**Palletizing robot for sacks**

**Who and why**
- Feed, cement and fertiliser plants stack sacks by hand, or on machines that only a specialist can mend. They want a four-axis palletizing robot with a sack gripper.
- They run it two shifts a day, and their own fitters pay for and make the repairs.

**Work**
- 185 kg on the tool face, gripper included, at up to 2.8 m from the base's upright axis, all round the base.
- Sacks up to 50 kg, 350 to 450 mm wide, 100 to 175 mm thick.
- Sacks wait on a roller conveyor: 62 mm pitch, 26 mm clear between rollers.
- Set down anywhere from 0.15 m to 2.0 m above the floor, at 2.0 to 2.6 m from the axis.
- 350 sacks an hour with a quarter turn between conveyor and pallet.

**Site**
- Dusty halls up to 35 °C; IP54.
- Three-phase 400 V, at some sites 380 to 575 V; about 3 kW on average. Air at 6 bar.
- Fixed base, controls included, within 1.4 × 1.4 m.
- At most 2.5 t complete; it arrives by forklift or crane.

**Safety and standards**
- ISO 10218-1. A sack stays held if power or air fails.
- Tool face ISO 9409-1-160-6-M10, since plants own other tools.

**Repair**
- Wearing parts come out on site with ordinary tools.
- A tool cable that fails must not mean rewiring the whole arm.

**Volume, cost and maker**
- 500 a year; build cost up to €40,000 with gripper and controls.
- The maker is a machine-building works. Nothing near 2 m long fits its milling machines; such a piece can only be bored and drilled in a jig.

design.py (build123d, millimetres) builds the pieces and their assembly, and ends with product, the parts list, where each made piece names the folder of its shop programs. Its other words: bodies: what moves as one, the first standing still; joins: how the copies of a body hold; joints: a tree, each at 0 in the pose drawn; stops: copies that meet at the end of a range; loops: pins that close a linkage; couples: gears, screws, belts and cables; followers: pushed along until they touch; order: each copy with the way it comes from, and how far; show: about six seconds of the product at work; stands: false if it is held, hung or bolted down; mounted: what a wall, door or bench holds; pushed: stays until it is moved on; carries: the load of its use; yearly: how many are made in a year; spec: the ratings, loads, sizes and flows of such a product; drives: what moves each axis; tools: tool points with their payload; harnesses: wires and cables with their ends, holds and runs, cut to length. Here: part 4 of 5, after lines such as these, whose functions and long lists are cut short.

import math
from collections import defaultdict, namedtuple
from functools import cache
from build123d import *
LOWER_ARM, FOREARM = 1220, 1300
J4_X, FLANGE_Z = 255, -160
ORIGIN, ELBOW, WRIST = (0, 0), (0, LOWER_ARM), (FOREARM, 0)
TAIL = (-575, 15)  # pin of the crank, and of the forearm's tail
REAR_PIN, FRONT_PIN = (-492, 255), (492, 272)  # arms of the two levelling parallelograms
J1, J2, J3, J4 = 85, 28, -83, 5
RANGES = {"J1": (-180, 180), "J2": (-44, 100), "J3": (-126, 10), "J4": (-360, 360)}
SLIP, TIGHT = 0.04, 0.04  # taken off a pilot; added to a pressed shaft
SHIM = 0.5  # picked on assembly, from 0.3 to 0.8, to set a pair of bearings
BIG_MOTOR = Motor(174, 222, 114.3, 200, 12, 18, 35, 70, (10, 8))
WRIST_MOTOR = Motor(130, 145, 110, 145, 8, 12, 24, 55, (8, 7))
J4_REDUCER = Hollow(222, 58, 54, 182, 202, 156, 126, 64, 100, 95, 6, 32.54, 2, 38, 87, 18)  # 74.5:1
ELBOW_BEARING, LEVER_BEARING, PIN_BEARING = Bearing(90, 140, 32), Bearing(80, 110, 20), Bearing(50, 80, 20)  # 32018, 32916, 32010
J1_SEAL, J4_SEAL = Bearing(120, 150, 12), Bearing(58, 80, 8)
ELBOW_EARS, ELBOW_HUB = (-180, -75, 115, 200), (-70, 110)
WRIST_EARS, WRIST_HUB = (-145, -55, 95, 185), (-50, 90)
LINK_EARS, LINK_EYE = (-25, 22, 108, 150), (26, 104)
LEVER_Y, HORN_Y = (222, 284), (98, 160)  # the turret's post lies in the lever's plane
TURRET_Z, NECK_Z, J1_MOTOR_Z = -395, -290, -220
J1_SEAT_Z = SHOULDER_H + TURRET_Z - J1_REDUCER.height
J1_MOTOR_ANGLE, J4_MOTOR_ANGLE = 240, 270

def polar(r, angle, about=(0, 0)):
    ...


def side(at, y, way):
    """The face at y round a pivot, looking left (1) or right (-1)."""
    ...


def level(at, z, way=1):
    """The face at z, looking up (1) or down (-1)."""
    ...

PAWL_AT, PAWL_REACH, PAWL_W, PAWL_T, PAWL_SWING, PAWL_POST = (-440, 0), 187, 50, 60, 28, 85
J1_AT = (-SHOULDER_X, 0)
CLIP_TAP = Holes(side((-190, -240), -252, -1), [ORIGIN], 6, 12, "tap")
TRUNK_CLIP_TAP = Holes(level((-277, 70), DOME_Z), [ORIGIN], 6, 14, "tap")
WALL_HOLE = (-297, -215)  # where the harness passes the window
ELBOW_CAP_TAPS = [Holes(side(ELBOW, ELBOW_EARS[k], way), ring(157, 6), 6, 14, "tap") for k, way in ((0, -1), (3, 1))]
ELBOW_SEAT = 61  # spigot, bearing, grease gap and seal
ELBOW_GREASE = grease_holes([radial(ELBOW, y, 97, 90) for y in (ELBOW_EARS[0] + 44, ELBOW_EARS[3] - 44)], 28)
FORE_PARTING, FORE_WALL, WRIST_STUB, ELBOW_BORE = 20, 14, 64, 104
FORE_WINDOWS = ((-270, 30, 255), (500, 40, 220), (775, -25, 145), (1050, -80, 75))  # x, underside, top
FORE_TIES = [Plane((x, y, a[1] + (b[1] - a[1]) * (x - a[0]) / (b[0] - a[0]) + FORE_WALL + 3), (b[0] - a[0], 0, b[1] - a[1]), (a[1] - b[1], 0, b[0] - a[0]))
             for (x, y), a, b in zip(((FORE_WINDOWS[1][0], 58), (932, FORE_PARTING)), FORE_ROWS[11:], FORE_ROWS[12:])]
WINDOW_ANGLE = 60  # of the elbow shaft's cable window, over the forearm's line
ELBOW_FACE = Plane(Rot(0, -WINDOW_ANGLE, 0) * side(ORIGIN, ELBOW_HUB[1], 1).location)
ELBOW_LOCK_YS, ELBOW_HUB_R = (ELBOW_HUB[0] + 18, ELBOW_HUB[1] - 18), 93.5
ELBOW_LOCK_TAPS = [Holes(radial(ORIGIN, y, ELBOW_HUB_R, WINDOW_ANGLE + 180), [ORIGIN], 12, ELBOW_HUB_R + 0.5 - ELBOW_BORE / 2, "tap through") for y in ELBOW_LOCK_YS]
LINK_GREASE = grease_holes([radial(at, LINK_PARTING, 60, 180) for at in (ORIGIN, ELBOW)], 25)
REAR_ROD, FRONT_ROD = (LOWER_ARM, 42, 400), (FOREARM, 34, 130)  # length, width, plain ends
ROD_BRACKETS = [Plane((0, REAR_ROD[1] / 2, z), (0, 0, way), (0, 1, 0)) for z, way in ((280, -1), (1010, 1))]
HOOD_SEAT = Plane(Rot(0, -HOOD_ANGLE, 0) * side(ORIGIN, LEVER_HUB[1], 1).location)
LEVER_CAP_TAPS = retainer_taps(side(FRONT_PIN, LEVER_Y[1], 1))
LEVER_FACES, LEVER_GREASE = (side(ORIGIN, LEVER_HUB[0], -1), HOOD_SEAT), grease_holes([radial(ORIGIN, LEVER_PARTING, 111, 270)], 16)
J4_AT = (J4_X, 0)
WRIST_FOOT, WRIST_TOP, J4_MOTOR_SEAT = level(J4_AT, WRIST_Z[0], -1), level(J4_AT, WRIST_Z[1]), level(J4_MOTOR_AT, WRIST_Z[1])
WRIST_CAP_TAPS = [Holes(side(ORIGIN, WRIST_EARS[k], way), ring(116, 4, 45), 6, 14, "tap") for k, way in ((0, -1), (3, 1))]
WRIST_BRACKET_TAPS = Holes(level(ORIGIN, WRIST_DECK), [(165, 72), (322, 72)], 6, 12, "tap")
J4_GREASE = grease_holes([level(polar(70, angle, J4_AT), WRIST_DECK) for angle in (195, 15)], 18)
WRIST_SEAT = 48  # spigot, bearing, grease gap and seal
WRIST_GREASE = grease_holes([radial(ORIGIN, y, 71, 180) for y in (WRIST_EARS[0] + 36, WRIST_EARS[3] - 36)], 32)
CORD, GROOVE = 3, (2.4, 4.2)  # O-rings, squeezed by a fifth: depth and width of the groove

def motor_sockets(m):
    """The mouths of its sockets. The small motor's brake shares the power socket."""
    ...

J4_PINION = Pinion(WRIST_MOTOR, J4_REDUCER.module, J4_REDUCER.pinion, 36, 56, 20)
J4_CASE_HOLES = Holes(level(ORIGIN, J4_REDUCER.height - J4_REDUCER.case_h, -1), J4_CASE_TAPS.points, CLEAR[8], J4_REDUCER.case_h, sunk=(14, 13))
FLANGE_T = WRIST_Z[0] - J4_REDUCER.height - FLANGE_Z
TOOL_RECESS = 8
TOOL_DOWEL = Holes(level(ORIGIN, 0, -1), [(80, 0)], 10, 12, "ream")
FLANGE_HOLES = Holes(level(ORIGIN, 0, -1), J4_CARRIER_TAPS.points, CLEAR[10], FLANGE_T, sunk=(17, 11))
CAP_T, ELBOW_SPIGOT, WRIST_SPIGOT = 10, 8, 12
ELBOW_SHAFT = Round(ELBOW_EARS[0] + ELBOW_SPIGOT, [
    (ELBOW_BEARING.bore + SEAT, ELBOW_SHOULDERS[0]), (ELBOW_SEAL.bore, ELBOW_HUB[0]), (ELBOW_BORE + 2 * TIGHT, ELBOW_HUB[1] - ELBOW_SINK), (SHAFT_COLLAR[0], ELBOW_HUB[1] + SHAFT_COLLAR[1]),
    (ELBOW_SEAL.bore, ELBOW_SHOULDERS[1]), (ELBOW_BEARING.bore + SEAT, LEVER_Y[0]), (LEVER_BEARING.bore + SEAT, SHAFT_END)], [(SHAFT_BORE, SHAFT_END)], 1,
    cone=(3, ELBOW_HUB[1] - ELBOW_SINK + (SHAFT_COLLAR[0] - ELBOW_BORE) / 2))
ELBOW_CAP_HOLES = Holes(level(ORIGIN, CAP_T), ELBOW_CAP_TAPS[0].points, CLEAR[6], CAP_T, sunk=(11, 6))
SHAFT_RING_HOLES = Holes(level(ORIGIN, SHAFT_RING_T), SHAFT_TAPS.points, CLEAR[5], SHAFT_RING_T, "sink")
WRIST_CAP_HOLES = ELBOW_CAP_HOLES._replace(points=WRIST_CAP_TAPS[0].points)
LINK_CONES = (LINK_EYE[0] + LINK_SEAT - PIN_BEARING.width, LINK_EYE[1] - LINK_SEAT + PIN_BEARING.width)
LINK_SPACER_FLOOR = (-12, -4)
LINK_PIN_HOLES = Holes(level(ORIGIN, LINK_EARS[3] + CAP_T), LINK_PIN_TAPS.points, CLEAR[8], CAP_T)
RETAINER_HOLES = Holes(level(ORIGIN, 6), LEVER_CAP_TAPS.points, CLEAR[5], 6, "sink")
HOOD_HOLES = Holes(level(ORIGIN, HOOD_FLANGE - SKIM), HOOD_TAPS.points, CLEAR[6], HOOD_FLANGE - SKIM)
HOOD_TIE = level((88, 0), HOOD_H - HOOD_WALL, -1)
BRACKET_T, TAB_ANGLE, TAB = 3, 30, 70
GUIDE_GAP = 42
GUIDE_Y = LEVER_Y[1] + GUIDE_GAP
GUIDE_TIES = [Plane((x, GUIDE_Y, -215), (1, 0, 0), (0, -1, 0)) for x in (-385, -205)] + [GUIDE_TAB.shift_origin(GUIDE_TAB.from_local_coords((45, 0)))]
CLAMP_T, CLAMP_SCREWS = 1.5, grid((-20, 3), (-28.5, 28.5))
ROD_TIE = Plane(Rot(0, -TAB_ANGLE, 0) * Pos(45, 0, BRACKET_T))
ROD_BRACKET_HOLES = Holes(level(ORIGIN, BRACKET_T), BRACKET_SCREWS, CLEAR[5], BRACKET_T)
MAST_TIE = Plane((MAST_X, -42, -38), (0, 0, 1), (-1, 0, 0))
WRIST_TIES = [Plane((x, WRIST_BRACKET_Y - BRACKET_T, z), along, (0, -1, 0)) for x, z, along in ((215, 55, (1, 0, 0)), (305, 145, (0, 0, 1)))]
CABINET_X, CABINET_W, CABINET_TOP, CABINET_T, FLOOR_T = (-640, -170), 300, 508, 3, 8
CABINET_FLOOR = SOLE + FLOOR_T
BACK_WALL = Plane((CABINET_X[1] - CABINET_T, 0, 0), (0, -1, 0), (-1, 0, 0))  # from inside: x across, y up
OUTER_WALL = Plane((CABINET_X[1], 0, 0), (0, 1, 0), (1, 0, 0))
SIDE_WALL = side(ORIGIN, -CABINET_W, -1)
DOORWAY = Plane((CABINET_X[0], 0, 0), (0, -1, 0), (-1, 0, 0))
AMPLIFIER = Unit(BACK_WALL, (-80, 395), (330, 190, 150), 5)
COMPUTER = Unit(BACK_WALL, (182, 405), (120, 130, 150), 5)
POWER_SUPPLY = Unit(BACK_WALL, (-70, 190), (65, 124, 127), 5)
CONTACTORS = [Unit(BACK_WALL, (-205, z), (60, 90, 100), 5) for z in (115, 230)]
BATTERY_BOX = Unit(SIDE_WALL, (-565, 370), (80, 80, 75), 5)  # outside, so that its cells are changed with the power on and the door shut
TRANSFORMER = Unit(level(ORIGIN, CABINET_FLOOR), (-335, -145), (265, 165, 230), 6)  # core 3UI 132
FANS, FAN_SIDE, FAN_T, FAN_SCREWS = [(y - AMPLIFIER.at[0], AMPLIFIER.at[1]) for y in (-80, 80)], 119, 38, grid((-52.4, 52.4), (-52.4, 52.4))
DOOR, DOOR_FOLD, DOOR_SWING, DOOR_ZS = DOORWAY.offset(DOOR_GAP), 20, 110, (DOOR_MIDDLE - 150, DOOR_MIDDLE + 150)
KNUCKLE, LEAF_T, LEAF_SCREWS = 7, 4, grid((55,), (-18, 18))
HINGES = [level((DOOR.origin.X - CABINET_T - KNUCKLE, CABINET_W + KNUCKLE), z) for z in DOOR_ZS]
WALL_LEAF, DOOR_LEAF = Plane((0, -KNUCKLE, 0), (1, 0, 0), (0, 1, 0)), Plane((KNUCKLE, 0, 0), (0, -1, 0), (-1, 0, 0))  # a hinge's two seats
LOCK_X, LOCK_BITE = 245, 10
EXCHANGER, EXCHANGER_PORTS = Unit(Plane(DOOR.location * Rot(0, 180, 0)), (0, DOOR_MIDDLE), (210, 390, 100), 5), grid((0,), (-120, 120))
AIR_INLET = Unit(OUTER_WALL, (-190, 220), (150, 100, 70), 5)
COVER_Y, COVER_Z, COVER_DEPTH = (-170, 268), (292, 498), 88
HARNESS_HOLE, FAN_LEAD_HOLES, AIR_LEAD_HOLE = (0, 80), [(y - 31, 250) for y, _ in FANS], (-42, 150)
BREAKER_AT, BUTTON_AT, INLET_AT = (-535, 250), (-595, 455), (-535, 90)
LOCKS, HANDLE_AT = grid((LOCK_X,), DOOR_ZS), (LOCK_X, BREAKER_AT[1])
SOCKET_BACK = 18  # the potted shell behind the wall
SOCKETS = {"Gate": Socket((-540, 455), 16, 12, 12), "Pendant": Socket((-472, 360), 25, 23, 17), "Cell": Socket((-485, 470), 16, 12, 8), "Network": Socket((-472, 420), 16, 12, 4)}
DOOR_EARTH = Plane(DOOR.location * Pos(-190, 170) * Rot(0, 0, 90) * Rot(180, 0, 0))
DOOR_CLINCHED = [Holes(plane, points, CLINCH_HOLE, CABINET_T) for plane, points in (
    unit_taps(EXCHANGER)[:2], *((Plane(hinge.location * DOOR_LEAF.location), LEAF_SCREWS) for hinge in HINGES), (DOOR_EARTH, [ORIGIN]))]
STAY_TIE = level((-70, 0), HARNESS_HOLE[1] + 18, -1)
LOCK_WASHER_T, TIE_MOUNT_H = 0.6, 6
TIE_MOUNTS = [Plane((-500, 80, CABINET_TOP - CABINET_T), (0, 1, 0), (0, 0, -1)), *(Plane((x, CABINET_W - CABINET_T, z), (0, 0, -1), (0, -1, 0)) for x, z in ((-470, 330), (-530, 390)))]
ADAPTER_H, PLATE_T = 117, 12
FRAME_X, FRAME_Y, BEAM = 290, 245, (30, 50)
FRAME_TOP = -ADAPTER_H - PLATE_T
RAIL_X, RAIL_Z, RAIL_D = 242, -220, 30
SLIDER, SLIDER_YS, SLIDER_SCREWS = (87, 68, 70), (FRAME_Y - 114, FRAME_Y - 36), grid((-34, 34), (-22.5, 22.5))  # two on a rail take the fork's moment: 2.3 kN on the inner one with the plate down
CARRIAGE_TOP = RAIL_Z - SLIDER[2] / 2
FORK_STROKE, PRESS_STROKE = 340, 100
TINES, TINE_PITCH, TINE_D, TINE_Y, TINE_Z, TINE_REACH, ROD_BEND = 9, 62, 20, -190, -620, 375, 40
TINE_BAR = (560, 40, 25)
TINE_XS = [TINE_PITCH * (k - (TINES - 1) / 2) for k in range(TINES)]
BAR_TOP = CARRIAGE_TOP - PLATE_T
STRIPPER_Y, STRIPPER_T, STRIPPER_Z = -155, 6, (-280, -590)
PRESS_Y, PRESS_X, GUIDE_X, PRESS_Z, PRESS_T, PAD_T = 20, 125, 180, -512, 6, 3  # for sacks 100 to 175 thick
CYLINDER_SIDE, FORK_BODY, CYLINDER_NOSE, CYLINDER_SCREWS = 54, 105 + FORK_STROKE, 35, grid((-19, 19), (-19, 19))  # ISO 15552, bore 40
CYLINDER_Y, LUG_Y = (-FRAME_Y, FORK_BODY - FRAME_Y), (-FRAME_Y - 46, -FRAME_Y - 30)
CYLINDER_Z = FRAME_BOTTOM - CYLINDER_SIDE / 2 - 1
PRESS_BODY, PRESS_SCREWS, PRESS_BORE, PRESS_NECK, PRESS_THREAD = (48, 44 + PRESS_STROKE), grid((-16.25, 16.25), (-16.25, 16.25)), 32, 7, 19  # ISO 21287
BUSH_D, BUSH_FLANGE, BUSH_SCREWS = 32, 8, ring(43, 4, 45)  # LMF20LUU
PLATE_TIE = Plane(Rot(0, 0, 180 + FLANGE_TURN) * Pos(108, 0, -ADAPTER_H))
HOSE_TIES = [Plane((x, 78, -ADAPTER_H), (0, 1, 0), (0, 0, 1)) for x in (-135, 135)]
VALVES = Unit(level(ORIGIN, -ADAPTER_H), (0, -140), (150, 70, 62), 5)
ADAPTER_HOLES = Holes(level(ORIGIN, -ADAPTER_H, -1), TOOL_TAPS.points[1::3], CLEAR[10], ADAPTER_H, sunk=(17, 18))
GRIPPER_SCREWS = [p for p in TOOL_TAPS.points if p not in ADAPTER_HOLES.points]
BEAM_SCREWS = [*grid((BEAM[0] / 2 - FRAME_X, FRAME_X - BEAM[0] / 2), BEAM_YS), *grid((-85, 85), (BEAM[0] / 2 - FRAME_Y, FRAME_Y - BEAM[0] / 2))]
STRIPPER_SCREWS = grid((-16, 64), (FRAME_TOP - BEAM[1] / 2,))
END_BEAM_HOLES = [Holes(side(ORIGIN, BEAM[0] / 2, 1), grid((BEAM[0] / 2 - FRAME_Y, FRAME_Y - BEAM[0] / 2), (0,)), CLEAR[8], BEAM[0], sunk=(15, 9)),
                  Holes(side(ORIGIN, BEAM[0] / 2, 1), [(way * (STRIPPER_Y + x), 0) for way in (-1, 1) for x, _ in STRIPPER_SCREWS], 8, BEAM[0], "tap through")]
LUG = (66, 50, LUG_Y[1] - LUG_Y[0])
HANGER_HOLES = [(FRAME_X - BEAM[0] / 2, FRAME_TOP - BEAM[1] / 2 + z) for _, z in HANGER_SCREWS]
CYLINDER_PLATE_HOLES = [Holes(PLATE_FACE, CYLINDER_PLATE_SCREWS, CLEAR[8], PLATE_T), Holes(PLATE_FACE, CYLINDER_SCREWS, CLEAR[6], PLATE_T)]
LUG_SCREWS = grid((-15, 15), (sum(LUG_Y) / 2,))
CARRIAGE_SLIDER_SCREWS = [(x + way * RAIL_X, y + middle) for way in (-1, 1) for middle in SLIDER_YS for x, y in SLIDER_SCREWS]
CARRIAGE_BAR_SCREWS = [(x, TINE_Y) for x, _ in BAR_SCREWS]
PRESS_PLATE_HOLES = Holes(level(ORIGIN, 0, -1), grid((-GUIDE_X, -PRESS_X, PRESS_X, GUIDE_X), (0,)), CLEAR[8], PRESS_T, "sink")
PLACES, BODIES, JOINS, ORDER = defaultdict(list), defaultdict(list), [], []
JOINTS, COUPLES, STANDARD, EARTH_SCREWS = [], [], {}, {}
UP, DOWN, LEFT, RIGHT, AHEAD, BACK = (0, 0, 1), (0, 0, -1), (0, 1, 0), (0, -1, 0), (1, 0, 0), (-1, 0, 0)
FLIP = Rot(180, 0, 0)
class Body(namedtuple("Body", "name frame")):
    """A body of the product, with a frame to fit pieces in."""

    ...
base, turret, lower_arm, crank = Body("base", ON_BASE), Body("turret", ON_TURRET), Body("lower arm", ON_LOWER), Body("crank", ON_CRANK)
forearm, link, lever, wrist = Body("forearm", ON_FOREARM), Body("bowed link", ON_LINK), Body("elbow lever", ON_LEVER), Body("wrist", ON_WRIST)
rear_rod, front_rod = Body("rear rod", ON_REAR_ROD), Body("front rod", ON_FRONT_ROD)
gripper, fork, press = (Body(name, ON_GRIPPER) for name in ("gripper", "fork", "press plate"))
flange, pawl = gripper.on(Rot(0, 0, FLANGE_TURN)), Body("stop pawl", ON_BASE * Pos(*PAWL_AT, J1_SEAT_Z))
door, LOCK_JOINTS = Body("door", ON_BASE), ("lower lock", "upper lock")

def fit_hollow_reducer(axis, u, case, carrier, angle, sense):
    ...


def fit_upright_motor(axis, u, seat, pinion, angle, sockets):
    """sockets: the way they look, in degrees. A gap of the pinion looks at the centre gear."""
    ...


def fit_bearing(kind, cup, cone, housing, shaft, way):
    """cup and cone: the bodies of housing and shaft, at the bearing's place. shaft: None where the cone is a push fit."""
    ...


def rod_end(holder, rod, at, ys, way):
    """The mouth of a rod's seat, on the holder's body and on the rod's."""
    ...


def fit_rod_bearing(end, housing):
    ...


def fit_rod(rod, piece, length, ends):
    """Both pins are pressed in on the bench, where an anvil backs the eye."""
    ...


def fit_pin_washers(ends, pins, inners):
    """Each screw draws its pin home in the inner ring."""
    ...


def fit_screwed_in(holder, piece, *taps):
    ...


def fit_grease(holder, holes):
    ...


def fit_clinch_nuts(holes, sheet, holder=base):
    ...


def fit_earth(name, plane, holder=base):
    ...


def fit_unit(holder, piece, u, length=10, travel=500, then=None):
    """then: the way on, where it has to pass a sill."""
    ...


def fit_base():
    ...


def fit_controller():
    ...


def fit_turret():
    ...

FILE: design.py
def fit_elbow():
    forearm.add("Forearm")
    lower_arm.put(["Forearm-1"], (0.5, 0, 1), 400)
    shaft = forearm.on(ELBOW_FACE.offset(-ELBOW_HUB[1]))
    shaft.fit("Elbow shaft", travel=480, press="Forearm-1")
    for taps in ELBOW_LOCK_TAPS:
        forearm.on(taps.plane).fit("Elbow lock screw", Pos(0, 0, ELBOW_BORE / 2 + TIGHT - ELBOW_HUB_R), travel=60)
    shaft.fit("Shaft plug", Pos(0, 0, ELBOW_SHAFT.start + 1), DOWN, press="Elbow shaft-1")
    for taps, cap in zip(ELBOW_CAP_TAPS, ("Elbow cap", "Elbow ring")):
        ear = lower_arm.on(taps.plane)
        seat = ear.on(Pos(0, 0, -ELBOW_SPIGOT - ELBOW_BEARING.width))
        ear.fit("Elbow seal", Pos(0, 0, -ELBOW_SEAT), travel=200, press="Lower arm-1")
        fit_bearing("Elbow", seat, Body(forearm.name, seat.frame), "Lower arm-1", "Elbow shaft-1", UP)
        ear.fit("Elbow shim", Pos(0, 0, -ELBOW_SPIGOT))
        ear.fit(cap)
        ear.bolt(6, 16, ELBOW_CAP_HOLES)
    ear.fit("Lever seal", Pos(0, 0, CAP_T) * FLIP, press="Elbow ring-1")
    fit_screwed_in(lower_arm, "Grease nipple", *ELBOW_GREASE)


def fit_link():
    first = len(ORDER)
    link.fit("Bowed link")
    for at, forked in ((ORIGIN, crank), (ELBOW, forearm)):
        for y, face, way in zip(LINK_CONES, LINK_EYE, (1, -1)):
            seat = link.on(side(at, y, way))
            fit_bearing("Pin", seat, Body(forked.name, seat.frame), "Bowed link-1", None, DOWN)
            link.on(side(at, face, -way)).fit("Pin seal", FLIP, press="Bowed link-1")
    fit_screwed_in(link, "Grease nipple", *LINK_GREASE)
    link.bring("bowed link", first, BACK)
    for forked, name, screw in ((crank, "Link pin", 25), (forearm, "Tail pin", 35)):
        pin = forked.on(side(TAIL, 0, 1))
        pin.fit(name, travel=200)
        pin.bolt(8, screw, LINK_PIN_HOLES)
        pin.fit("Link shim", Pos(0, 0, LINK_SPACER_FLOOR[1]), DOWN, 70)
        pin.fit("Link spacer", way=DOWN, travel=70)
        pin.on(FLIP).screws(12, 35, [ORIGIN], -LINK_SPACER_FLOOR[0])


def fit_wrist():
    first = len(ORDER)
    fit_hollow_reducer("J4", J4_REDUCER, wrist.on(level(J4_AT, FLANGE_Z + FLANGE_T)), flange.on(Pos(0, 0, FLANGE_T)), J4_MOTOR_ANGLE, 1)
    wrist.fit("Wrist housing")
    wrist.on(level(J4_AT, FLANGE_Z + FLANGE_T)).bolt(8, 55, J4_CASE_HOLES)
    flange.fit("Flange O-ring", Pos(0, 0, FLANGE_T + GROOVE[0] / 2), DOWN)
    bench = len(ORDER)
    flange.fit("Tool flange")
    flange.fit("J4 cable tube", Pos(0, 0, TOOL_RECESS), press="Tool flange-1")
    flange.bring("tool flange", bench, DOWN)
    flange.bolt(10, 25, FLANGE_HOLES)
    wrist.fit("J4 tube seal", WRIST_TOP.offset(-J4_SEAL.width), travel=30, press="Wrist housing-1")
    fit_upright_motor("J4", J4_REDUCER, wrist.on(J4_MOTOR_SEAT), J4_PINION, J4_MOTOR_ANGLE, 0)
    wrist.fit("Wrist bracket", way=(-0.6, 0, 1), travel=300)
    wrist.on(WRIST_BRACKET_TAPS.plane).screws(6, 12, WRIST_BRACKET_TAPS.points, BRACKET_T)
    fit_grease(wrist, J4_GREASE)
    fit_screwed_in(wrist, "Grease nipple", *WRIST_GREASE)
    wrist.bring("wrist", first, DOWN)
    for taps, y in zip(WRIST_CAP_TAPS, WRIST_HUB):
        ear = wrist.on(taps.plane)
        pin = forearm.on(side(WRIST, y, taps.plane.z_dir.Y)).fit("Wrist pin", travel=160, press="Forearm-1")
        seat = ear.on(Pos(0, 0, -WRIST_SPIGOT - PIN_BEARING.width))
        ear.fit("Pin seal", Pos(0, 0, -WRIST_SEAT), press="Wrist housing-1")
        fit_bearing("Pin", seat, Body(forearm.name, seat.frame), "Wrist housing-1", pin, UP)
        ear.fit("Wrist shim", Pos(0, 0, -WRIST_SPIGOT))
        ear.fit("Wrist cap")
        ear.bolt(6, 16, WRIST_CAP_HOLES)


def fit_levelling():
    """The front rod's pins point opposite ways, so it goes into the wrist first, and the lever goes onto it."""
    rear = [rod_end(turret, rear_rod, REAR_PIN, LEVER_Y, 1), rod_end(lever, rear_rod, REAR_PIN, LEVER_Y, 1)]
    front = [rod_end(wrist, front_rod, FRONT_PIN, HORN_Y, 1), rod_end(lever, front_rod, FRONT_PIN, LEVER_Y, -1)]
    in_turret, in_wrist = fit_rod_bearing(rear[0], "Turret-1"), fit_rod_bearing(front[0], "Wrist housing-1")
    front_pins = fit_rod(front_rod, "Front rod", FOREARM, front)
    first = len(ORDER)
    lever.fit("Elbow lever")
    for y, way in zip(LEVER_Y, (1, -1)):
        seat = lever.on(side(ORIGIN, y, way))
        fit_bearing("Lever", seat, Body(forearm.name, seat.frame), "Elbow lever-1", "Elbow shaft-1", DOWN)
    lever.on(LEVER_FACES[0]).fit("Lever seal", FLIP, press="Elbow lever-1")
    fit_screwed_in(lever, "Grease nipple", *LEVER_GREASE)
    rear_top, front_top = (fit_rod_bearing(ends[1], "Elbow lever-1") for ends in (rear, front))
    lever.bring("elbow lever", first, LEFT)
    end = forearm.on(Rot(0, -WINDOW_ANGLE, 0) * side(ORIGIN, LEVER_Y[1], 1).location)
    end.fit("Lever shim", Pos(0, 0, -SHIM))
    end.fit("Shaft ring")
    end.bolt(5, 20, SHAFT_RING_HOLES)
    lever.on(LEVER_FACES[1]).fit("Lever seal", FLIP, press="Elbow lever-1")
    fit_pin_washers(front, front_pins, (in_wrist, front_top))
    fit_pin_washers(rear, fit_rod(rear_rod, "Rear rod", LOWER_ARM, rear), (in_turret, rear_top))
    lever.on(LEVER_CAP_TAPS.plane).fit("Lever cap")
    lever.on(LEVER_CAP_TAPS.plane).bolt(5, 16, RETAINER_HOLES)
    for plane in ROD_BRACKETS:
        rear_rod.on(plane).fit("Rod bracket")
        rear_rod.on(plane).bolt(5, 16, ROD_BRACKET_HOLES)


def fit_adapter():
    first = len(ORDER)
    flange.fit("Adapter")
    flange.fit("Tool dowel", Pos(*TOOL_DOWEL.points[0], -14), press="Adapter-1")
    flange.bring("adapter", first, DOWN)
    flange.bolt(10, 110, ADAPTER_HOLES)


def fit_covers():
    """They go on once the harnesses are laid."""
    lever.on(HOOD_SEAT).fit("Cable hood")
    lever.on(HOOD_SEAT).bolt(6, 16, HOOD_HOLES)
    over, under = Pos(0, 0, CLAMP_T), Pos(0, 0, -BRACKET_T) * FLIP
    for seat, heads, nuts in ((turret.on(GUIDE_TIES[2]), under, over), *((rear_rod.on(plane).on(ROD_TIE), over, under) for plane in ROD_BRACKETS)):
        seat.fit("Clamp cover", travel=25)
        seat.lead_out(AHEAD, 100)
        seat.on(heads).screws(4, 10, CLAMP_SCREWS)
        seat.on(nuts).put([seat.on(nuts).add("Clamp nut", Pos(at)) for at in CLAMP_SCREWS], UP, 7)
        seat.lead_out(AHEAD, 100)


def fit_gripper():
    first, middle = len(ORDER), FRAME_TOP - BEAM[1] / 2
    below = lambda body, z: body.on(Pos(0, 0, z) * Rot(0, 180, 0))
    gripper.put([gripper.add("Side beam", Pos(0, way * (FRAME_Y - BEAM[0] / 2), middle)) for way in (-1, 1)])
    for way in (-1, 1):
        gripper.fit("End beam", Pos(way * (FRAME_X - BEAM[0] / 2), 0, middle) * Rot(0, 0, -90 * way))
        gripper.on(Plane((way * FRAME_X, 0, middle), LEFT, (way, 0, 0))).screws(8, 45, END_BEAM_HOLES[0].points, -9)
    gripper.fit("Top plate", Pos(0, 0, FRAME_TOP))
    gripper.screws(8, 30, BEAM_SCREWS, -ADAPTER_H)
    fit_unit(gripper, "Valve terminal", VALVES, 16, travel=100)
    for way in (-1, 1):
        ram = Pos(way * PRESS_X, PRESS_Y, FRAME_TOP) * FLIP
        switch = [gripper.add("Press switch", PRESS_SWITCH_SEAT)] if way > 0 else []
        gripper.put([gripper.add("Press cylinder", ram), press.add("Press piston", ram * Pos(0, 0, PRESS_STROKE)), *switch], DOWN)
        gripper.on(Pos(way * PRESS_X, PRESS_Y)).screws(6, 25, PRESS_SCREWS, -ADAPTER_H)
        bush = gripper.on(Pos(way * GUIDE_X, PRESS_Y, -ADAPTER_H))
        bush.fit("Guide bush")
        bush.screws(5, 20, BUSH_SCREWS, BUSH_FLANGE)
    nose, ram = gripper.on(side((0, CYLINDER_Z), CYLINDER_Y[0], -1)), side((0, CYLINDER_Z), CYLINDER_Y[1], -1)
    nose.fit("Cylinder plate")
    nose.bolt(8, 30, CYLINDER_PLATE_HOLES[0])
    gripper.put([gripper.add("Fork cylinder", ram), fork.add("Fork piston", ram), *(gripper.add("Cylinder switch", Pos(CYLINDER_SIDE / 2 - 2, y, CYLINDER_Z)) for y in SWITCH_YS)], LEFT, 580)
    nose.bolt(6, 25, CYLINDER_PLATE_HOLES[1])
    for way in (-1, 1):
        guide = len(ORDER)
        gripper.fit("Rail", Pos(way * RAIL_X, 0, RAIL_Z) * Rot(0, 0, 90))
        for y in SLIDER_YS:
            fork.fit("Slider", Pos(way * RAIL_X, y, CARRIAGE_TOP), LEFT, 200)
        faces = [gripper.on(Plane((0, end * (FRAME_Y + PLATE_T), 0), (way, 0, 0), (0, end, 0))) for end in (-1, 1)]
        for end, face in zip((-1, 1), faces):
            gripper.fit("Rail hanger", Plane((0, end * (FRAME_Y + PLATE_T / 2) + way * PLATE_T / 2, 0), (way, 0, 0), (0, -way, 0)), (0, end, 0))
            face.screws(10, 30, [(RAIL_X, -way * end * RAIL_Z)])
        gripper.bring(f"{'front' if way > 0 else 'rear'} rail", guide, DOWN, 150)
        for end, face in zip((-1, 1), faces):
            face.screws(8, 30, [(x, -way * end * z) for x, z in HANGER_HOLES])
    for piece, x in (("Press post", PRESS_X), ("Guide rod", GUIDE_X)):
        press.put([press.add(piece, Pos(way * x, PRESS_Y, PRESS_Z)) for way in (-1, 1)], DOWN, 200)
    tines = len(ORDER)
    bar = fork.fit("Tine bar", Pos(0, TINE_Y, BAR_TOP - TINE_BAR[2] / 2))
    for x in TINE_XS:  # TIG fillet welds
        fork.fit("Tine", Plane((x, TINE_Y, 0), LEFT, AHEAD), DOWN, 40, weld=bar)
    fork.fit("Carriage", Pos(0, 0, BAR_TOP))
    fork.screws(8, 30, CARRIAGE_BAR_SCREWS, CARRIAGE_TOP)
    fork.bring("fork", tines, DOWN)
    below(fork, BAR_TOP).screws(10, 30, CARRIAGE_SLIDER_SCREWS)
    fork.fit("Cylinder lug", Plane((0, sum(LUG_Y) / 2, CARRIAGE_TOP + LUG[0] / 2), UP, LEFT), RIGHT)
    below(fork, BAR_TOP).screws(8, 30, LUG_SCREWS)
    fork.fit("Rod nut", side((0, CYLINDER_Z), LUG_Y[0], -1), RIGHT, 30)
    press.fit("Press plate", Pos(0, PRESS_Y, PRESS_Z - PRESS_T), LEFT, 400)
    press.on(Pos(0, PRESS_Y, PRESS_Z - PRESS_T)).bolt(8, 20, PRESS_PLATE_HOLES)
    press.fit("Press pad", Pos(0, PRESS_Y, PRESS_Z - PRESS_T - PAD_T), DOWN, 20, glue="Press plate-1")
    press.lead_out(LEFT, 400)
    bow = len(ORDER)
    stripper = gripper.fit("Stripper", side(ORIGIN, STRIPPER_Y, -1))
    for way in (-1, 1):
        gripper.fit("Stripper bracket", Plane((way * (FRAME_X + STRIPPER_T / 2) - STRIPPER_T / 2, STRIPPER_Y, 0), LEFT, AHEAD), (-way, 0, 0), weld=stripper)
    gripper.bring("stripper", bow, LEFT, 500)
    for way in (-1, 1):
        gripper.on(Plane((way * FRAME_X, STRIPPER_Y, 0), (0, way, 0), (way, 0, 0))).screws(8, 25, [(way * y, z) for y, z in STRIPPER_SCREWS], STRIPPER_T)
    gripper.bring("gripper", first, DOWN)
    below(flange, FRAME_TOP).screws(10, 140, GRIPPER_SCREWS, room=170)
    gripper.lead_out(LEFT, 500)


def fit_door():
    base.on(DOORWAY).fit("Door gasket", glue="Cabinet wrap-1")
    first, sheet = len(ORDER), door.on(DOOR)
    sheet.fit("Cabinet door")
    for holes in DOOR_CLINCHED:
        fit_clinch_nuts(holes, "Cabinet door-1", door)
    fit_earth("on door", DOOR_EARTH, door)
    fit_unit(door, "Heat exchanger", EXCHANGER, travel=120)
    sheet.fit("Breaker handle", Pos(*HANDLE_AT, CABINET_T), travel=40)
    sheet.fit("Breaker handle nut", Pos(HANDLE_AT) * FLIP, DOWN, 40)
    for name, at in zip(LOCK_JOINTS, LOCKS):
        lock = sheet.on(Pos(at) * FLIP)
        cam = Body(name, lock.frame)
        parts = [cam.add("Lock cam"), lock.add("Door lock")]
        lock.put(parts, UP, 40)
        sheet.fit("Door lock nut", Pos(*at, CABINET_T), travel=40)
        cam.hinge(name, door, holds_by=parts)
    for hinge in HINGES:
        door.put([base.add("Wall leaf", hinge), door.add("Door leaf", hinge)], BACK, 100)
        door.on(hinge).on(DOOR_LEAF).screws(5, 10, LEAF_SCREWS, LEAF_T)
    door.bring("door", first, LEFT, LOCK_BITE + 1)
    door.lead_out(BACK, 160)
    for hinge in HINGES:
        base.on(hinge).on(WALL_LEAF).screws(5, 10, LEAF_SCREWS, LEAF_T)
    door.on(HINGES[0]).hinge("door", base, DOWN, range=[0, DOOR_SWING], after=dict.fromkeys(LOCK_JOINTS, 90), holds_by="hand")


CLIP_SEAT = CLIP_TAP.plane.location * Rot(0, 0, -40)
TRUNK_CLIP_SEAT = TRUNK_CLIP_TAP.plane.location * Pos(0, 0, GUIDE_GAP) * Rot(0, 0, 90)
SWITCH_YS = [sum(CYLINDER_Y) / 2 + way * FORK_STROKE / 2 for way in (-1, 1)]  # over the piston at each end; they slide in the barrel's slot
PRESS_SWITCH_SEAT = Pos(PRESS_X, PRESS_Y, FRAME_TOP - (PRESS_BODY[1] + PRESS_STROKE) / 2) * Rot(90, 180, 0) * Pos(PRESS_BODY[0] / 2 - 2, 0)  # it closes when the plate finds no sack
for stage in (fit_base, fit_controller, fit_turret, fit_elbow, fit_link, fit_wrist, fit_levelling, fit_adapter, fit_covers, fit_gripper, fit_door):
    stage()

# ================================================================ joints
POSE = {"J1": J1, "J2": J2, "J3": J3, "J4": J4}
TRAVEL = {axis: [limit - POSE[axis] for limit in limits] for axis, limits in RANGES.items()}
# The controller keeps 21 to 165 degrees between the arms, so each of J2 and J3 is given its whole range at one setting of the other
turret.on(Pos(J1_AT)).hinge("J1", base, range=TRAVEL["J1"])
lower_arm.hinge("J2", turret, LEFT, range=TRAVEL["J2"], after={"J3": -25 - J3})
crank.hinge("J3", turret, RIGHT, range=TRAVEL["J3"], after={"J2": 60 - J2})
gripper.hinge("J4", wrist, range=TRAVEL["J4"])
for name, moved, on in (("elbow", forearm, lower_arm), ("crank pin", link, crank), ("lever hub", lever, forearm), ("post pin", rear_rod, turret),
                        ("lever pin", front_rod, lever), ("wrist pivot", wrist, forearm)):
    moved.hinge(name, on, LEFT)
pawl.hinge("stop pawl", base, range=[-PAWL_SWING, PAWL_SWING])
JOINTS += [{"name": "fork", "type": "slide", "on": "gripper", "moves": "fork", "at": gripper.at(RAIL_X, SLIDER_YS[1], RAIL_Z), "axis": gripper.way(RIGHT), "range": [0, FORK_STROKE]},
           {"name": "press", "type": "slide", "on": "gripper", "moves": "press plate", "at": gripper.at(GUIDE_X, PRESS_Y, FRAME_TOP), "axis": UP, "range": [0, PRESS_STROKE]}]
LOOPS = [{"between": [rod.name, other.name], "at": rod.at(0, 0, length), "axis": rod.way(LEFT)}
         for rod, other, length in ((link, forearm, LOWER_ARM), (rear_rod, lever, LOWER_ARM), (front_rod, wrist, FOREARM))]


# 400 V 16 A, three phases: mains cord, breaker, transformer, two contactors in series, amplifier. The transformer also feeds the 24 V supply.
# 24 V 20 A, of which 11 A are drawn: 1.4 by the amplifier's logic; 5.7 through the fourth poles of both contactors by its brake and valve outputs; and 3.8 by the stop board,
#   which feeds computer, pendant, contactors and dump valves (4 A fuse), fans and heat exchanger (2 A fuse), and the stop circuit (0.5 A fuse).
# 6 V: battery box, amplifier, and through the encoder cables to the encoders.
# Each motor: an amplifier output and a screened cable. Each brake: an output and two cores. Each encoder: an input and a screened cable of three twisted pairs.
# Stop circuit, category 3: channel A switches plus and channel B minus, so a cross short blows the fuse. Each runs through the stop buttons on the cabinet,
#   on the pendant and outside the fence, and then through the gate's switch (automatic) or the pendant's enabling switch (teach).
#   The mode key stands outside the fence, with a stop and a reset button, on the gate socket. It works one of two relays, which cuts off the other mode's switch and reset.
#   Each channel holds a force-guided relay, which drops its own contactor, safe-torque-off input and dump valve: drives, brakes, gripper valves and air are cut.
#   The relays stay off until reset is pressed and let go, and take no reset while a button, a relay or a contactor has stuck.
# Earth: cord to cabinet; from there to transformer, amplifier, door and pedestal; from the transformer to the 24 V supply; from the amplifier to each motor, and so to turret and wrist.
# Valves, cylinder switches and pressure switch: the amplifier's tool port and one screened cable; air at 6 bar through the inlet unit and one hose.
#   Without current or air the valves centre and their non-return valves shut: fork and plate stop where they are, and a sack stays held. Buttons vent them to clear a jam.
def end(body, on, by, at, out, row=None, **more):
    return {"on": on, "by": by, "at": body.at(*at), "out": body.way(out), **({"row": body.way(row)} if row else {}), **more}


def fork_at(body, at, along):
    return {"at": body.at(*at), "along": body.way(along)}


def tie(body, on, plane, bundle):
    return {"tie": on, **fork_at(body.on(plane), (0, 0, bundle / 2), AHEAD)}


def cores(*nets):
    """Each is (net, colour, amps), on the same pin at both ends."""
    return [[net, str(pin), str(pin), colour, amps] for pin, (net, colour, amps) in enumerate(nets, 1)]


def lead(name, a, b, *way, after, nets=(), cable=None, **dress):
    """A harness of one run, with single wires (net, size and colour, amps) or a cable."""
    wires = [[net, f"a.{pin}", f"b.{pin}", *rest] for pin, (net, *rest) in enumerate(nets, 1)]
    return {"name": name, "after": after, "ends": {"a": a, "b": b}, "runs": [{"via": ["a", *way, "b"], **dress}], "wires": wires,
            "cables": [{**cable, "from": "a", "to": "b"}] if cable else []}


panel, flank = base.on(BACK_WALL), base.on(SIDE_WALL)
TRUNK_D, GLAND_D, BRANCH_D, ARM_D, MOTOR_D, TOOL_D = 35, 32, 25, 17.5, 18, 13.5
VALVE_TOP = VALVES.size[2] - ADAPTER_H
LAID = "Screw M10x110-1"  # the arm's harnesses go in after the adapter, and before the hood and the gripper
COLOURS = ["white", "brown", "green", "yellow", "grey", "pink", "blue", "red", "black", "violet", "orange"] * 2

BOARD_PINS = {"J1": "+24V 0V", "J2": "+24S PANEL_A 0V PANEL_B", "J3": "COIL_A 0V PULSE MIRROR COIL_B 0V MIRROR CHECK",
              "J4": "+24F 0V ENABLE READY_A READY_B MODE", "J5": "+24K 0V", "J6": "+24K 0V",
              "J7": "PANEL_A PENDANT_A PANEL_B PENDANT_B FENCE_A GRIP_A FENCE_B GRIP_B +24S TEACH_RESET +24F 0V",
              "J8": "PENDANT_A FENCE_A PENDANT_B FENCE_B FENCE_A GATE_A FENCE_B GATE_B +24S FENCE_RESET KEY_AUTO KEY_TEACH",
              "J9": "STO_A 0V STO_B 0V", "J10": "COIL_A 0V COIL_B", "J11": "+24K 0V"}
BOARD_PINS = {ref: nets.split() for ref, nets in BOARD_PINS.items()}
# 100BASE-TX in the order of a D-coded M12's pins: each core's pin on the RJ45, and its colour. TX and RX are a twisted pair each.
ETHERNET = {"TX+": (1, "yellow"), "RX+": (3, "white"), "TX-": (2, "orange"), "RX-": (6, "blue")}


def motor_lines(axis, amps):
    """The cables of one motor, by name: kind, diameter and cores."""
    power = [*((f"{axis}_{phase}", colour, amps) for phase, colour in zip("UVW", ("black", "brown", "grey"))), ("PE", "green-yellow", 0)]
    brake = [(f"{axis}_BRAKE+", "red 0.5 mm2", 1.4), (f"{axis}_BRAKE-", "blue 0.5 mm2", 1.4)]
    signals = (("5V", "red 0.5 mm2", 0.3), ("0V", "blue 0.5 mm2", 0.3), ("DATA+", "white", 0.02), ("DATA-", "brown", 0.02), ("6V", "green", 0.001), ("6V-", "yellow", 0.001))
    lines = {f"{axis} encoder": ("6x0.25 screened twisted-pair robot cable", 6.1, [(f"{axis}_{net}", *rest) for net, *rest in signals])}
    if axis == "J4":
        return lines | {"J4 power": ("6x0.75 screened robot cable", 7.8, power + brake)}
    kind, d = ("4x2.5 screened robot cable", 10.1) if axis == "J1" else ("4x4 screened robot cable", 11.9)
    return lines | {f"{axis} power": (kind, d, power), f"{axis} brake": ("2x0.5 robot cable", 5, brake)}


TOOL_NETS = {"SENSOR_24V": 0.1, "TOOL_0V": 0.2, "FORK_SHUT": 0.05, "FORK_OPEN": 0.05, "PRESS_DOWN": 0.05, "PRESS_UP": 0.05, "FORK_IN": 0.01, "FORK_OUT": 0.01, "NO_SACK": 0.01, "AIR_OK": 0.01}
LINES = {**motor_lines("J1", 10), **motor_lines("J2", 17), **motor_lines("J3", 15.5), **motor_lines("J4", 5.5), "air": ("PU hose", 8, []),
         "tool": ("10x0.14 screened robot cable", 5.9, [(net, colour, amps) for (net, amps), colour in zip(TOOL_NETS.items(), COLOURS)])}
# The arm's harness and the wrist's part at four pairs of plugs, behind the forearm's third window: plug, y and z.
PAIRS = {"J4 power": ("M17 6", 8, 22), "J4 encoder": ("M12 8", 8, 44), "tool": ("M12 12", 32, 42), "air": ("fitting", 32, 22)}


def line_cables(names):
    return [{"kind": kind, "d": d, "from": f"{name} in", "to": name, **({"cores": cores(*nets)} if nets else {})} for name, (kind, d, nets) in LINES.items() if name in names]


def pair_end(name, out, mates):
    by, y, z = PAIRS[name]
    return {"by": by, "at": forearm.at(FORE_WINDOWS[2][0], y, z), "out": forearm.on(FORE_TIES[1]).way(out), "row": forearm.way(LEFT), "body": forearm.name, "mates": mates, "keyed": "pins on opposite sides"}


def motor_ends(axis, size, copy):
    motor, plugs = Body(axis, PLACES[f"{size} motor housing"][copy - 1]), {"power": "M23 6" if size == "Main" else "M17 6", "encoder": "M12 8", "brake": "M12 4"}
    return {f"{axis} {name}": end(motor, f"{size} motor {'encoder' if name == 'encoder' else 'housing'}-{copy}", plugs[name], mouth, AHEAD, LEFT)
            for name, mouth in motor_sockets(BIG_MOTOR if size == "Main" else WRIST_MOTOR).items()}


def air_port(x, y, out, by="fitting"):
    return end(base.on(OUTER_WALL).on(Pos(AIR_INLET.at)), "Air inlet-1", by, (x, y, 45), out)


def covered(cover, *runs):
    return [{"via": via, "cover": cover} for via in runs]


def arm_harness():
    port = lambda by, x, y: end(panel, "Servo amplifier-1", by, (x, y, AMPLIFIER.size[2]), UP, AHEAD, keyed="coding pins")
    ports, tails = {"tool in": port("Micro-Fit 2x5", -10, 320)}, {"tool in": 330}
    for axis, x, more in zip(POSE, range(-130, 0, 40), (30, 15, 5, 0)):
        ports |= {f"{axis} power in": port("Mini-Fit 2x3" if axis == "J4" else "Powerpole 2x2", x, 345), f"{axis} encoder in": port("D-sub 9", x, 380)}
        ports |= {f"{axis} brake in": port("Micro-Fit 2x1", x, 320)} if axis != "J4" else {}
        tails |= {f"{axis} {name} in": length + more for name, length in (("brake", 340), ("power", 400), ("encoder", 450))}
    ends = {**ports, **motor_ends("J1", "Main", 1), **motor_ends("J2", "Main", 2), **motor_ends("J3", "Main", 3), **{name: pair_end(name, BACK, f"Wrist.{name} in") for name in PAIRS},
            "air in": air_port(55, -AIR_INLET.size[1] / 2, RIGHT)}
    hood, window = lever.on(HOOD_SEAT), forearm.on(Rot(0, -WINDOW_ANGLE, 0))
    holds = {"cabinet": fork_at(panel, (0, 95, 170), UP), "gland": {"by": "Harness gland-1", **fork_at(base.on(OUTER_WALL), (*HARNESS_HOLE, 12), UP)},
             "stay": tie(base, "Harness stay-1", STAY_TIE, TRUNK_D), "mast": tie(turret, "Cable mast-1", MAST_TIE, TRUNK_D),
             "clip": {"by": "Cable clip-1", **fork_at(turret.on(CLIP_SEAT), (0, MOTOR_D / 2 + 9, MOTOR_D / 2 + 2), AHEAD)},
             "trunk clip": {"by": "Trunk clip-1", **fork_at(turret.on(TRUNK_CLIP_SEAT), (0, BRANCH_D / 2 + 9, BRANCH_D / 2 + 2), AHEAD)}, "window": fork_at(turret, (WALL_HOLE[0], 215, WALL_HOLE[1]), LEFT),
             **{name: tie(turret, "Cable guide-1", plane, d) for name, plane, d in zip(("guide rear", "guide front", "guide top"), GUIDE_TIES, (ARM_D, MOTOR_D, ARM_D))},
             **{f"bracket {k}": tie(rear_rod.on(plane), f"Rod bracket-{k}", ROD_TIE, ARM_D) for k, plane in enumerate(ROD_BRACKETS, 1)},
             "rod": tie(rear_rod, "Rear rod-1", Plane((0, REAR_ROD[1] / 2 - 5, 645), UP, LEFT), ARM_D), "hood": {**tie(hood, "Cable hood-1", HOOD_TIE, ARM_D), "after": "Cable hood-1"},
             "forearm": tie(forearm, "Forearm-1", FORE_TIES[0], ARM_D), "J1 motor": fork_at(turret, (-530, -175, 100), BACK)}
    runs = [*([name, tails[name], "cabinet"] for name in ports),
            *covered("ties", ["cabinet", 190, "gland"], ["window", 165, "guide rear", 290, turret.at(-475, GUIDE_Y - 12, -110), "guide top"]),
            *covered("braid", ["gland", 88, "stay"], ["stay", 1080, base.at(50, 0, 220), base.at(0, 0, J1_SEAT_Z), turret.at(*J1_AT, NECK_Z), "mast"], ["mast", 330, turret.at(-390, -85, 60), "J1 motor"],
                     ["mast", 570, turret.at(-340, -100, 40), turret.at(-320, -200, -70), turret.at(-290, -262, -200), "clip"],
                     ["mast", 620, turret.at(-340, -100, 30), turret.at(-305, -155, -100), turret.at(-285, -70, -228), "trunk clip", 154, "window", 152, "guide front"]),
            *covered("grey sleeve", ["guide top", 560, turret.at(-440, 450, 250), "bracket 1", 415, "rod", 415, "bracket 2", 700, lever.at(-450, 420, 310), lever.at(-250, 400, 280), "hood"]),
            ["air in", 230, base.at(-128, -80, 80), "stay"],
            ["J1 motor", 330, turret.at(-700, -130, 30), "J1 power"], ["J1 motor", 260, turret.at(-660, -130, 50), "J1 brake"], ["J1 motor", 240, turret.at(-650, -130, 65), "J1 encoder"],
            ["clip", 350, turret.at(-50, -390, -260), "J2 power"], ["clip", 390, turret.at(-50, -420, -255), "J2 brake"], ["clip", 425, turret.at(-50, -450, -250), "J2 encoder"],
            ["guide front", 325, turret.at(-50, 410, -255), "J3 power"], ["guide front", 350, turret.at(-50, 435, -245), "J3 brake"], ["guide front", 380, turret.at(-50, 460, -240), "J3 encoder"],
            ["hood", 975, hood.at(0, 0, 0), window.at(0, 90, 0), window.at(75, FORE_PARTING, 0), forearm.at(220, FORE_PARTING, 160), "forearm"],
            *(["forearm", length, name] for name, length in zip(PAIRS, (245, 250, 250, 290)))]
    return {"name": "Arm", "after": LAID, "ends": ends, "holds": holds, "runs": runs, "cables": line_cables(LINES)}


def wrist_harness():
    last = {"after": "Screw M10x140-1"}
    ends = {**{f"{name} in": pair_end(name, AHEAD, f"Arm.{name}") for name in PAIRS}, **motor_ends("J4", "Wrist", 1),
            "tool": end(gripper, "Valve terminal-1", "M12 12", (-75, -162, VALVE_TOP - 20), BACK, LEFT, **last),
            "air": end(gripper, "Valve terminal-1", "fitting", (-75, -138, VALVE_TOP - 35), BACK, **last)}
    holds = {"forearm": tie(forearm, "Forearm-1", FORE_TIES[1], ARM_D), "wrist": tie(wrist, "Wrist bracket-1", WRIST_TIES[0], ARM_D),
             "wrist top": tie(wrist, "Wrist bracket-1", WRIST_TIES[1], TOOL_D), "plate": tie(gripper, "Top plate-1", PLATE_TIE, TOOL_D) | last}
    coil = [flange.at(*polar(50, 45 * k - 675), -36 - 4 * k) for k in range(18)]  # in the adapter, for the turns of J4
    runs = [*([f"{name} in", length, "forearm"] for name, length in zip(PAIRS, (115, 140, 140, 170))),
            *covered("grey sleeve", ["forearm", 606, forearm.at(1120, FORE_PARTING, -20), forearm.at(1220, FORE_PARTING, 0), wrist.at(90, 35, 45), "wrist"]),
            ["wrist", 415, wrist.at(330, 10, 70), wrist.at(420, -35, 100), wrist.at(455, -85, 107), "J4 power"],
            ["wrist", 405, wrist.at(330, 20, 110), wrist.at(400, -35, 160), wrist.at(425, -85, 171), "J4 encoder"],
            ["wrist", 145, "wrist top", 1400, wrist.at(280, 45, 240), wrist.at(*J4_AT, 20), flange.at(0, 0, 0), *coil, "plate"],
            ["plate", 190, gripper.at(-165, -115, -90), "tool"], ["plate", 150, gripper.at(-130, -95, -100), "air"]]
    return {"name": "Wrist", "after": LAID, "ends": ends, "holds": holds, "runs": runs, "cables": line_cables(PAIRS)}


def gripper_harnesses():
    outlet = lambda x, y: end(gripper, "Valve terminal-1", "fitting", (x, y, VALVE_TOP), UP)
    hose = lambda name, a, b, *way: lead(name, a, b, *way, after="Stripper-1", cable={"kind": "white PU hose", "d": 6})
    port = lambda y: end(gripper, "Fork cylinder-1", "fitting", (-CYLINDER_SIDE / 2, y, CYLINDER_Z), BACK)
    leads = [hose("Fork in", outlet(-60, -160), port(CYLINDER_Y[0] + 16), 460, gripper.at(-105, -200, 0), gripper.at(-130, -280, -120), gripper.at(-90, -250, CYLINDER_Z)),
             hose("Fork out", outlet(-40, -120), port(CYLINDER_Y[1] - 16), 315, gripper.at(-75, -105, 0), gripper.at(-120, -30, -50), "plate", 215, gripper.at(-130, 160, -145))
             | {"holds": {"plate": tie(gripper, "Top plate-1", HOSE_TIES[0], 6)}}]
    for k, way in enumerate((-1, 1), 1):
        for name, x, y, z, reach, length in (("down", 20, -135, 9, 128, 345), ("up", 10, -160, PRESS_BODY[1] - 9, 155, 480)):
            inlet = end(gripper, f"Press cylinder-{k}", "fitting", (way * PRESS_X, PRESS_Y - PRESS_BODY[0] / 2, FRAME_TOP - z), RIGHT)
            leads.append(hose(f"Press {k} {name}", outlet(way * x, y), inlet, length, gripper.at(way * 80, y + 20, 15), gripper.at(way * reach, -75, -95)))
    on_fork = [end(gripper, f"Cylinder switch-{k}", "lead", (CYLINDER_SIDE / 2 + 4, y, CYLINDER_Z), AHEAD) for k, y in enumerate(SWITCH_YS, 1)]
    for name, net, switch, y, way in (("Fork switch 1", "FORK_OUT", on_fork[0], -162, [230, gripper.at(135, -175, -140)]),
                                      ("Fork switch 2", "FORK_IN", on_fork[1], -140, [205, gripper.at(120, 150, -165), "plate", 255, gripper.at(160, -90, -80)]),
                                      ("Press switch", "NO_SACK", end(gripper.on(PRESS_SWITCH_SEAT), "Press switch-1", "lead", (6, 0, 0), AHEAD), -118,
                                       [275, gripper.at(75, -20, -220), gripper.at(130, -85, -130)])):
        socket = end(gripper, "Valve terminal-1", "M8 3", (75, y, VALVE_TOP - 20), AHEAD, LEFT, keyed="coloured rings")
        cable = {"kind": "3x0.14 cable", "d": 3, "cores": cores(("SENSOR_24V", "brown", 0.01), ("TOOL_0V", "blue", 0.01), (net, "black", 0.01))}
        holds = {"plate": tie(gripper, "Top plate-1", HOSE_TIES[1], 3)} if "plate" in way else {}
        leads.append(lead(name, switch, socket, *way, after="Stripper-1", cable=cable) | {"holds": holds})
    return leads


def board(ref):
    return {"board": "Stop board-1", "ref": ref}


def terminal(body, on, at, out, row=AHEAD, pitch=12):
    return end(body, on, "ferrule", at, out, row, pitch=pitch)


def signal_wires(nets, a, b, first=1, size="AWG22"):
    """A wire for each net, from pin first of a onward to pin 1 of b onward."""
    return [[net, f"{a}.{first + k}", f"{b}.{k + 1}", f"{size} {COLOURS[k]}", 0.3] for k, net in enumerate(nets)]


def ethernet(name, a, b, first=1):
    """From pin first of a socket onward to an RJ45."""
    return {"kind": "4x0.14 screened twisted-pair cable", "d": 4.4, "from": a, "to": b,
            "cores": [[f"{name}_{core}", str(k), str(pin), colour, 0.05] for k, (core, (pin, colour)) in enumerate(ETHERNET.items(), first)]}


def panel_harnesses():
    """From the flank's switches and sockets to the stop board and the computer, and the cables that go on outside."""
    data = lambda name: [f"{name}_{core}" for core in ETHERNET]
    nets = {"Gate": BOARD_PINS["J8"], "Pendant": BOARD_PINS["J7"] + data("PENDANT"), "Network": data("NET"),
            "Cell": "IO_24V IO_0V START SACK_READY PALLET_READY RUNNING PALLET_FULL FAULT".split()}
    computer = lambda by, x, y: end(panel, "Main computer-1", by, (x, y, COMPUTER.size[2]), UP, AHEAD, keyed="coloured boots", fitted_in_place=True)
    ends = {**{ref: board(ref) | {"fitted_in_place": True} for ref in ("J2", "J7", "J8")}, "button": terminal(flank, "Stop contacts-1", (*BUTTON_AT, -50), DOWN, LEFT, 10),
            **{name: end(flank, f"{name} socket-1", "lead", (*s.at, -CABINET_T - SOCKET_BACK), DOWN, LEFT, pitch=1.2) for name, s in SOCKETS.items()},
            "pendant port": computer("RJ45", 190, 360), "network port": computer("RJ45", 190, 410), "cell port": computer("Micro-Fit 2x4", 200, 455)}
    holds = {"fork": fork_at(base, (-500, -90, 450), LEFT), "board": fork_at(base, (-470, 175, 170), DOWN),
             **{f"mount {k}": tie(base, f"Tie mount-{k}", plane.offset(TIE_MOUNT_H), 10) for k, plane in enumerate(TIE_MOUNTS[:2], 1)}}
    runs = [["button", 195, "fork"], *covered("ties", ["Gate", 205, "fork"], ["Pendant", 225, "fork"], ["fork", 185, "mount 1", 305, "mount 2", 210, "board"]),
            ["board", 135, "J2"], ["board", 135, "J7"], ["board", 160, "J8"], ["Pendant", 180, "pendant port"]]
    wires = [*signal_wires(BOARD_PINS["J2"], "J2", "button"), *signal_wires(BOARD_PINS["J7"], "J7", "Pendant"), *signal_wires(nets["Gate"], "J8", "Gate")]
    inside = lambda name, length, **dress: lead(f"{name} lead", ends.pop(name), ends.pop(f"{name.lower()} port"), length, after="Network socket-1", **dress)
    leads = [inside("Cell", 200, cover="twisted") | {"wires": signal_wires(nets["Cell"], "a", "b", size="AWG26")}, inside("Network", 180) | {"cables": [ethernet("NET", "a", "b")]}]
    outside = [("12x0.25 cable", 7.4, 110), ("16x0.25 screened twisted-pair cable", 8.8, 71), ("8x0.25 cable", 6, 110), ("4x0.14 screened twisted-pair cable", 5, 110)]
    for (name, s), (kind, d, length) in zip(SOCKETS.items(), outside):
        leads.append(lead(name, end(flank, f"{name} socket-1", f"M{s.size} {s.poles}", (*s.at, s.d), UP, AHEAD), {"by": "open", "at": flank.at(*s.at, 160), "out": flank.way(DOWN)}, length,
                          after="@controller", cable={"kind": kind, "d": d, "cores": cores(*((net, colour, 0.3) for net, colour in zip(nets[name], COLOURS)))}))
    return [{"name": "Stop circuit", "after": "Network socket-1", "ends": ends, "holds": holds, "runs": runs, "wires": wires,
             "cables": [ethernet("PENDANT", "Pendant", "pendant port", len(BOARD_PINS["J7"]) + 1)]}, *leads]


def cabinet_harnesses():
    wire = lambda name, a, b, *way, **more: lead(name, a, b, *way, after="Harness stay-1", **more)
    phases = lambda stage, amps=12: [(f"{stage}{k}", f"2.5 mm2 {colour} 600 V", amps) for k, colour in enumerate(("brown", "black", "grey"), 1)]
    pair = lambda plus, size, amps: [(plus, f"{size} red", amps), ("0V", f"{size} blue", amps)]
    front = lambda on, u, x, y: terminal(panel, on, (u.at[0] + x, u.at[1] + y, u.size[2]), UP)
    poles = lambda k, x, y: front(f"Contactor-{k}", CONTACTORS[k - 1], x, y)
    supply, amplifier = (lambda x, y: front("Power supply-1", POWER_SUPPLY, x, y)), (lambda x, y: front("Servo amplifier-1", AMPLIFIER, x, y))
    winding = lambda x, y: terminal(base, "Transformer-1", (x, y, CABINET_FLOOR + TRANSFORMER.size[2]), UP, LEFT)
    earth = "2.5 mm2 green-yellow"
    lug = lambda name: end(*EARTH_SCREWS[name], "ring M5", (0, 0, LOCK_WASHER_T), AHEAD, UP)
    bond = lambda name, far, *way, after="Harness stay-1": lead(f"Earth of {name}", lug(name), far, *way, after=after, nets=[("PE", earth)])
    coils = {"name": "Contactor coils", "after": "Harness stay-1",  # and their mirror contacts
             "ends": {"board": board("J3"), **{f"K{k}": poles(k, 0, 0) for k in (1, 2)}},
             "runs": [["board", 120, "K1"], *covered("ties", ["board", 205, "K2"])],
             "wires": signal_wires(BOARD_PINS["J3"][:4], "board", "K1") + signal_wires(BOARD_PINS["J3"][4:], "board", "K2", 5)}
    outside = base.on(OUTER_WALL)
    fans = [wire(f"Fan {k}", end(outside, f"Fan-{k}", "lead", (y, FANS[0][1] - FAN_SIDE / 2, COVER_DEPTH - 20), RIGHT, AHEAD, pitch=2), board(ref) | {"fitted_in_place": True}, 125, "gland", length,
                 cable={"kind": "2x0.25 cable", "d": 4, "cores": cores(("+24K", "red", 0.25), ("0V", "blue", 0.25))})
            | {"holds": {"gland": {"by": f"Fan gland-{k}", **fork_at(outside, (y, z, 4), UP)}}} for k, (ref, length, (y, z)) in enumerate(zip(("J5", "J6"), (430, 330), FAN_LEAD_HOLES), 1)]
    mains = {"name": "Mains", "after": "Harness stay-1",
             "ends": {"supply": {"by": "open", "at": flank.at(*INLET_AT, 120), "out": flank.way(DOWN)}, "strip": {"by": "strip", **fork_at(flank, (*INLET_AT, -45), DOWN)},
                      "breaker": terminal(flank, "Main breaker-1", (BREAKER_AT[0], BREAKER_AT[1] - 48, -60), RIGHT),
                      "earth": lug("mains")},
             "holds": {"gland": {"by": "Mains gland-1", **fork_at(flank, (*INLET_AT, 8), DOWN)}},
             "runs": [["supply", 116, "gland", 53, "strip"], ["strip", 125, "breaker"], ["strip", 215, flank.at(-500, 170, -60), "earth"]],
             "cables": [{"kind": "4x2.5 cable", "d": 10, "from": "supply", "to": "strip", "cores": cores(("L1", "brown", 12), ("L2", "black", 12), ("L3", "grey", 12), ("PE", "green-yellow", 0))}],
             "wires": [*([net, f"strip.{k}", f"breaker.{k}", *rest] for k, (net, *rest) in enumerate(phases("L"), 1)), ["PE", "strip.4", "earth.1", earth]]}
    dump = wire("Dump valves", air_port(AIR_INLET.size[0] / 2, -10, AHEAD, "lead"), board("J10") | {"fitted_in_place": True}, 120, "gland", 490, base.at(-345, -25, 160), base.at(-385, 90, 165),
                cable={"kind": "3x0.25 cable", "d": 4, "cores": cores(("COIL_A", "brown", 0.08), ("0V", "blue", 0.15), ("COIL_B", "black", 0.08))})
    dump["holds"] = {"gland": {"by": "Fan gland-3", **fork_at(outside, (*AIR_LEAD_HOLE, 4), UP)}}
    cooling = lead("Heat exchanger", end(door.on(EXCHANGER.face), "Heat exchanger-1", "lead", (EXCHANGER.size[0] / 2, 420, 30), AHEAD), board("J11"), 685, "mount", 230, after="@door",
                   cable={"kind": "2x0.25 flex cable", "d": 4, "cores": cores(("+24K", "red", 0.5), ("0V", "blue", 0.5))})
    cooling["holds"] = {"mount": tie(base, "Tie mount-3", TIE_MOUNTS[2].offset(TIE_MOUNT_H), 4)}
    plug = lambda on, by, x, y, **more: end(panel, on, by, (x, y, AMPLIFIER.size[2]), UP, AHEAD, **more)
    return [mains, coils, *fans, dump, cooling,
            lead("Air supply", air_port(-AIR_INLET.size[0] / 2, 0, BACK), {"by": "open", "at": outside.at(-460, AIR_INLET.at[1], 45), "out": base.way(LEFT)}, 205,
                 after="@controller", cable={"kind": "PU hose", "d": 10}),
            bond("transformer", winding(-400, -205), 155, base.at(-400, -250, 335)), bond("amplifier", amplifier(-145, -30), 140, base.at(-385, 260, 355)),
            bond("door", lug("on door"), 345, base.at(-590, 230, 300), after="@controller"), bond("pedestal", lug("on pedestal"), 230, base.at(-135, -190, 130), base.at(-115, -215, 50), after="@controller"),
            wire("Primary", terminal(flank, "Main breaker-1", (BREAKER_AT[0], BREAKER_AT[1] + 30, -CABINET_T - 80), DOWN), winding(-445, -140), 140, nets=phases("T")),
            wire("Secondary", winding(-405, -100), poles(1, -6, -30), 565, base.at(-440, -20, 290), base.at(-430, 90, 90), nets=phases("S")),
            wire("Control supply", winding(-365, -100), supply(0, 40), 275, base.at(-400, 0, 290), nets=[*phases("S", amps=1), ("PE", earth)], cover="ties"),
            wire("Brake feed", supply(-18, -45), poles(1, 18, -30), 155, nets=[("+24V", "AWG16 red 600 V", 5.7)]),
            wire("Contactor link", poles(1, 0, 30), poles(2, 0, -30), 85, nets=[*phases("C"), ("BRAKE_C", "AWG16 red 600 V", 5.7)]),
            wire("Drive supply", poles(2, -6, 30), amplifier(-131, -70), 125, nets=phases("D")),
            wire("Brake supply", poles(2, 18, 30), amplifier(-107, -70), 120, nets=[("BRAKE_24V", "AWG16 red 600 V", 5.7)]),
            wire("Brake return", amplifier(-85, -45), supply(-22, 15), 215, nets=[("0V", "AWG16 blue 600 V", 5.7)]),
            wire("Amplifier supply", supply(-16, -5), plug("Servo amplifier-1", "Mini-Fit 2x1", -160, 320), 205, nets=pair("+24V", "AWG16", 1.5)),
            wire("Board supply", supply(-16, -25), board("J1"), 220, nets=pair("+24V", "AWG16", 3.8)),
            wire("Torque off", board("J9"), plug("Servo amplifier-1", "Micro-Fit 2x2", -195, 400), 315, cover="ties") | {"wires": signal_wires(BOARD_PINS["J9"], "a", "b")},
            wire("Computer supply", plug("Main computer-1", "Micro-Fit 2x3", 140, 410), board("J4"), 605, panel.at(60, 420, 240), panel.at(-150, 400, 260),
                 nets=[*pair("+24F", "AWG20", 2.4), *((net, f"AWG20 {colour}", 0.7) for net, colour in zip(BOARD_PINS["J4"][2:], COLOURS))], cover="ties"),
            wire("Battery", end(flank, "Battery box-1", "lead", (*BATTERY_BOX.at, -CABINET_T - 3), DOWN, AHEAD, pitch=3), plug("Servo amplifier-1", "JST XH 2", 60, 370), 380,
                 cable={"kind": "2x0.25 cable", "d": 4, "cores": cores(("BAT+", "red", 0.01), ("BAT-", "black", 0.01))}),
            lead("Servo bus", end(panel, "Main computer-1", "RJ45", (160, 450, 150), UP, AHEAD, keyed="coloured boots"), end(panel, "Servo amplifier-1", "RJ45", (40, 450, 150), UP, AHEAD), 175,
                 after="Harness stay-1", cable={"kind": "Cat6", "d": 6, "amps": 0.1})]


HARNESSES = [arm_harness(), wrist_harness(), *gripper_harnesses(), *panel_harnesses(), *cabinet_harnesses()]


# ================================================================ pieces
YELLOW, GREY, DARK, BLACK = "#e9c24c paint", "#c6cacb paint", "blackened steel", "#1d1f22 paint"
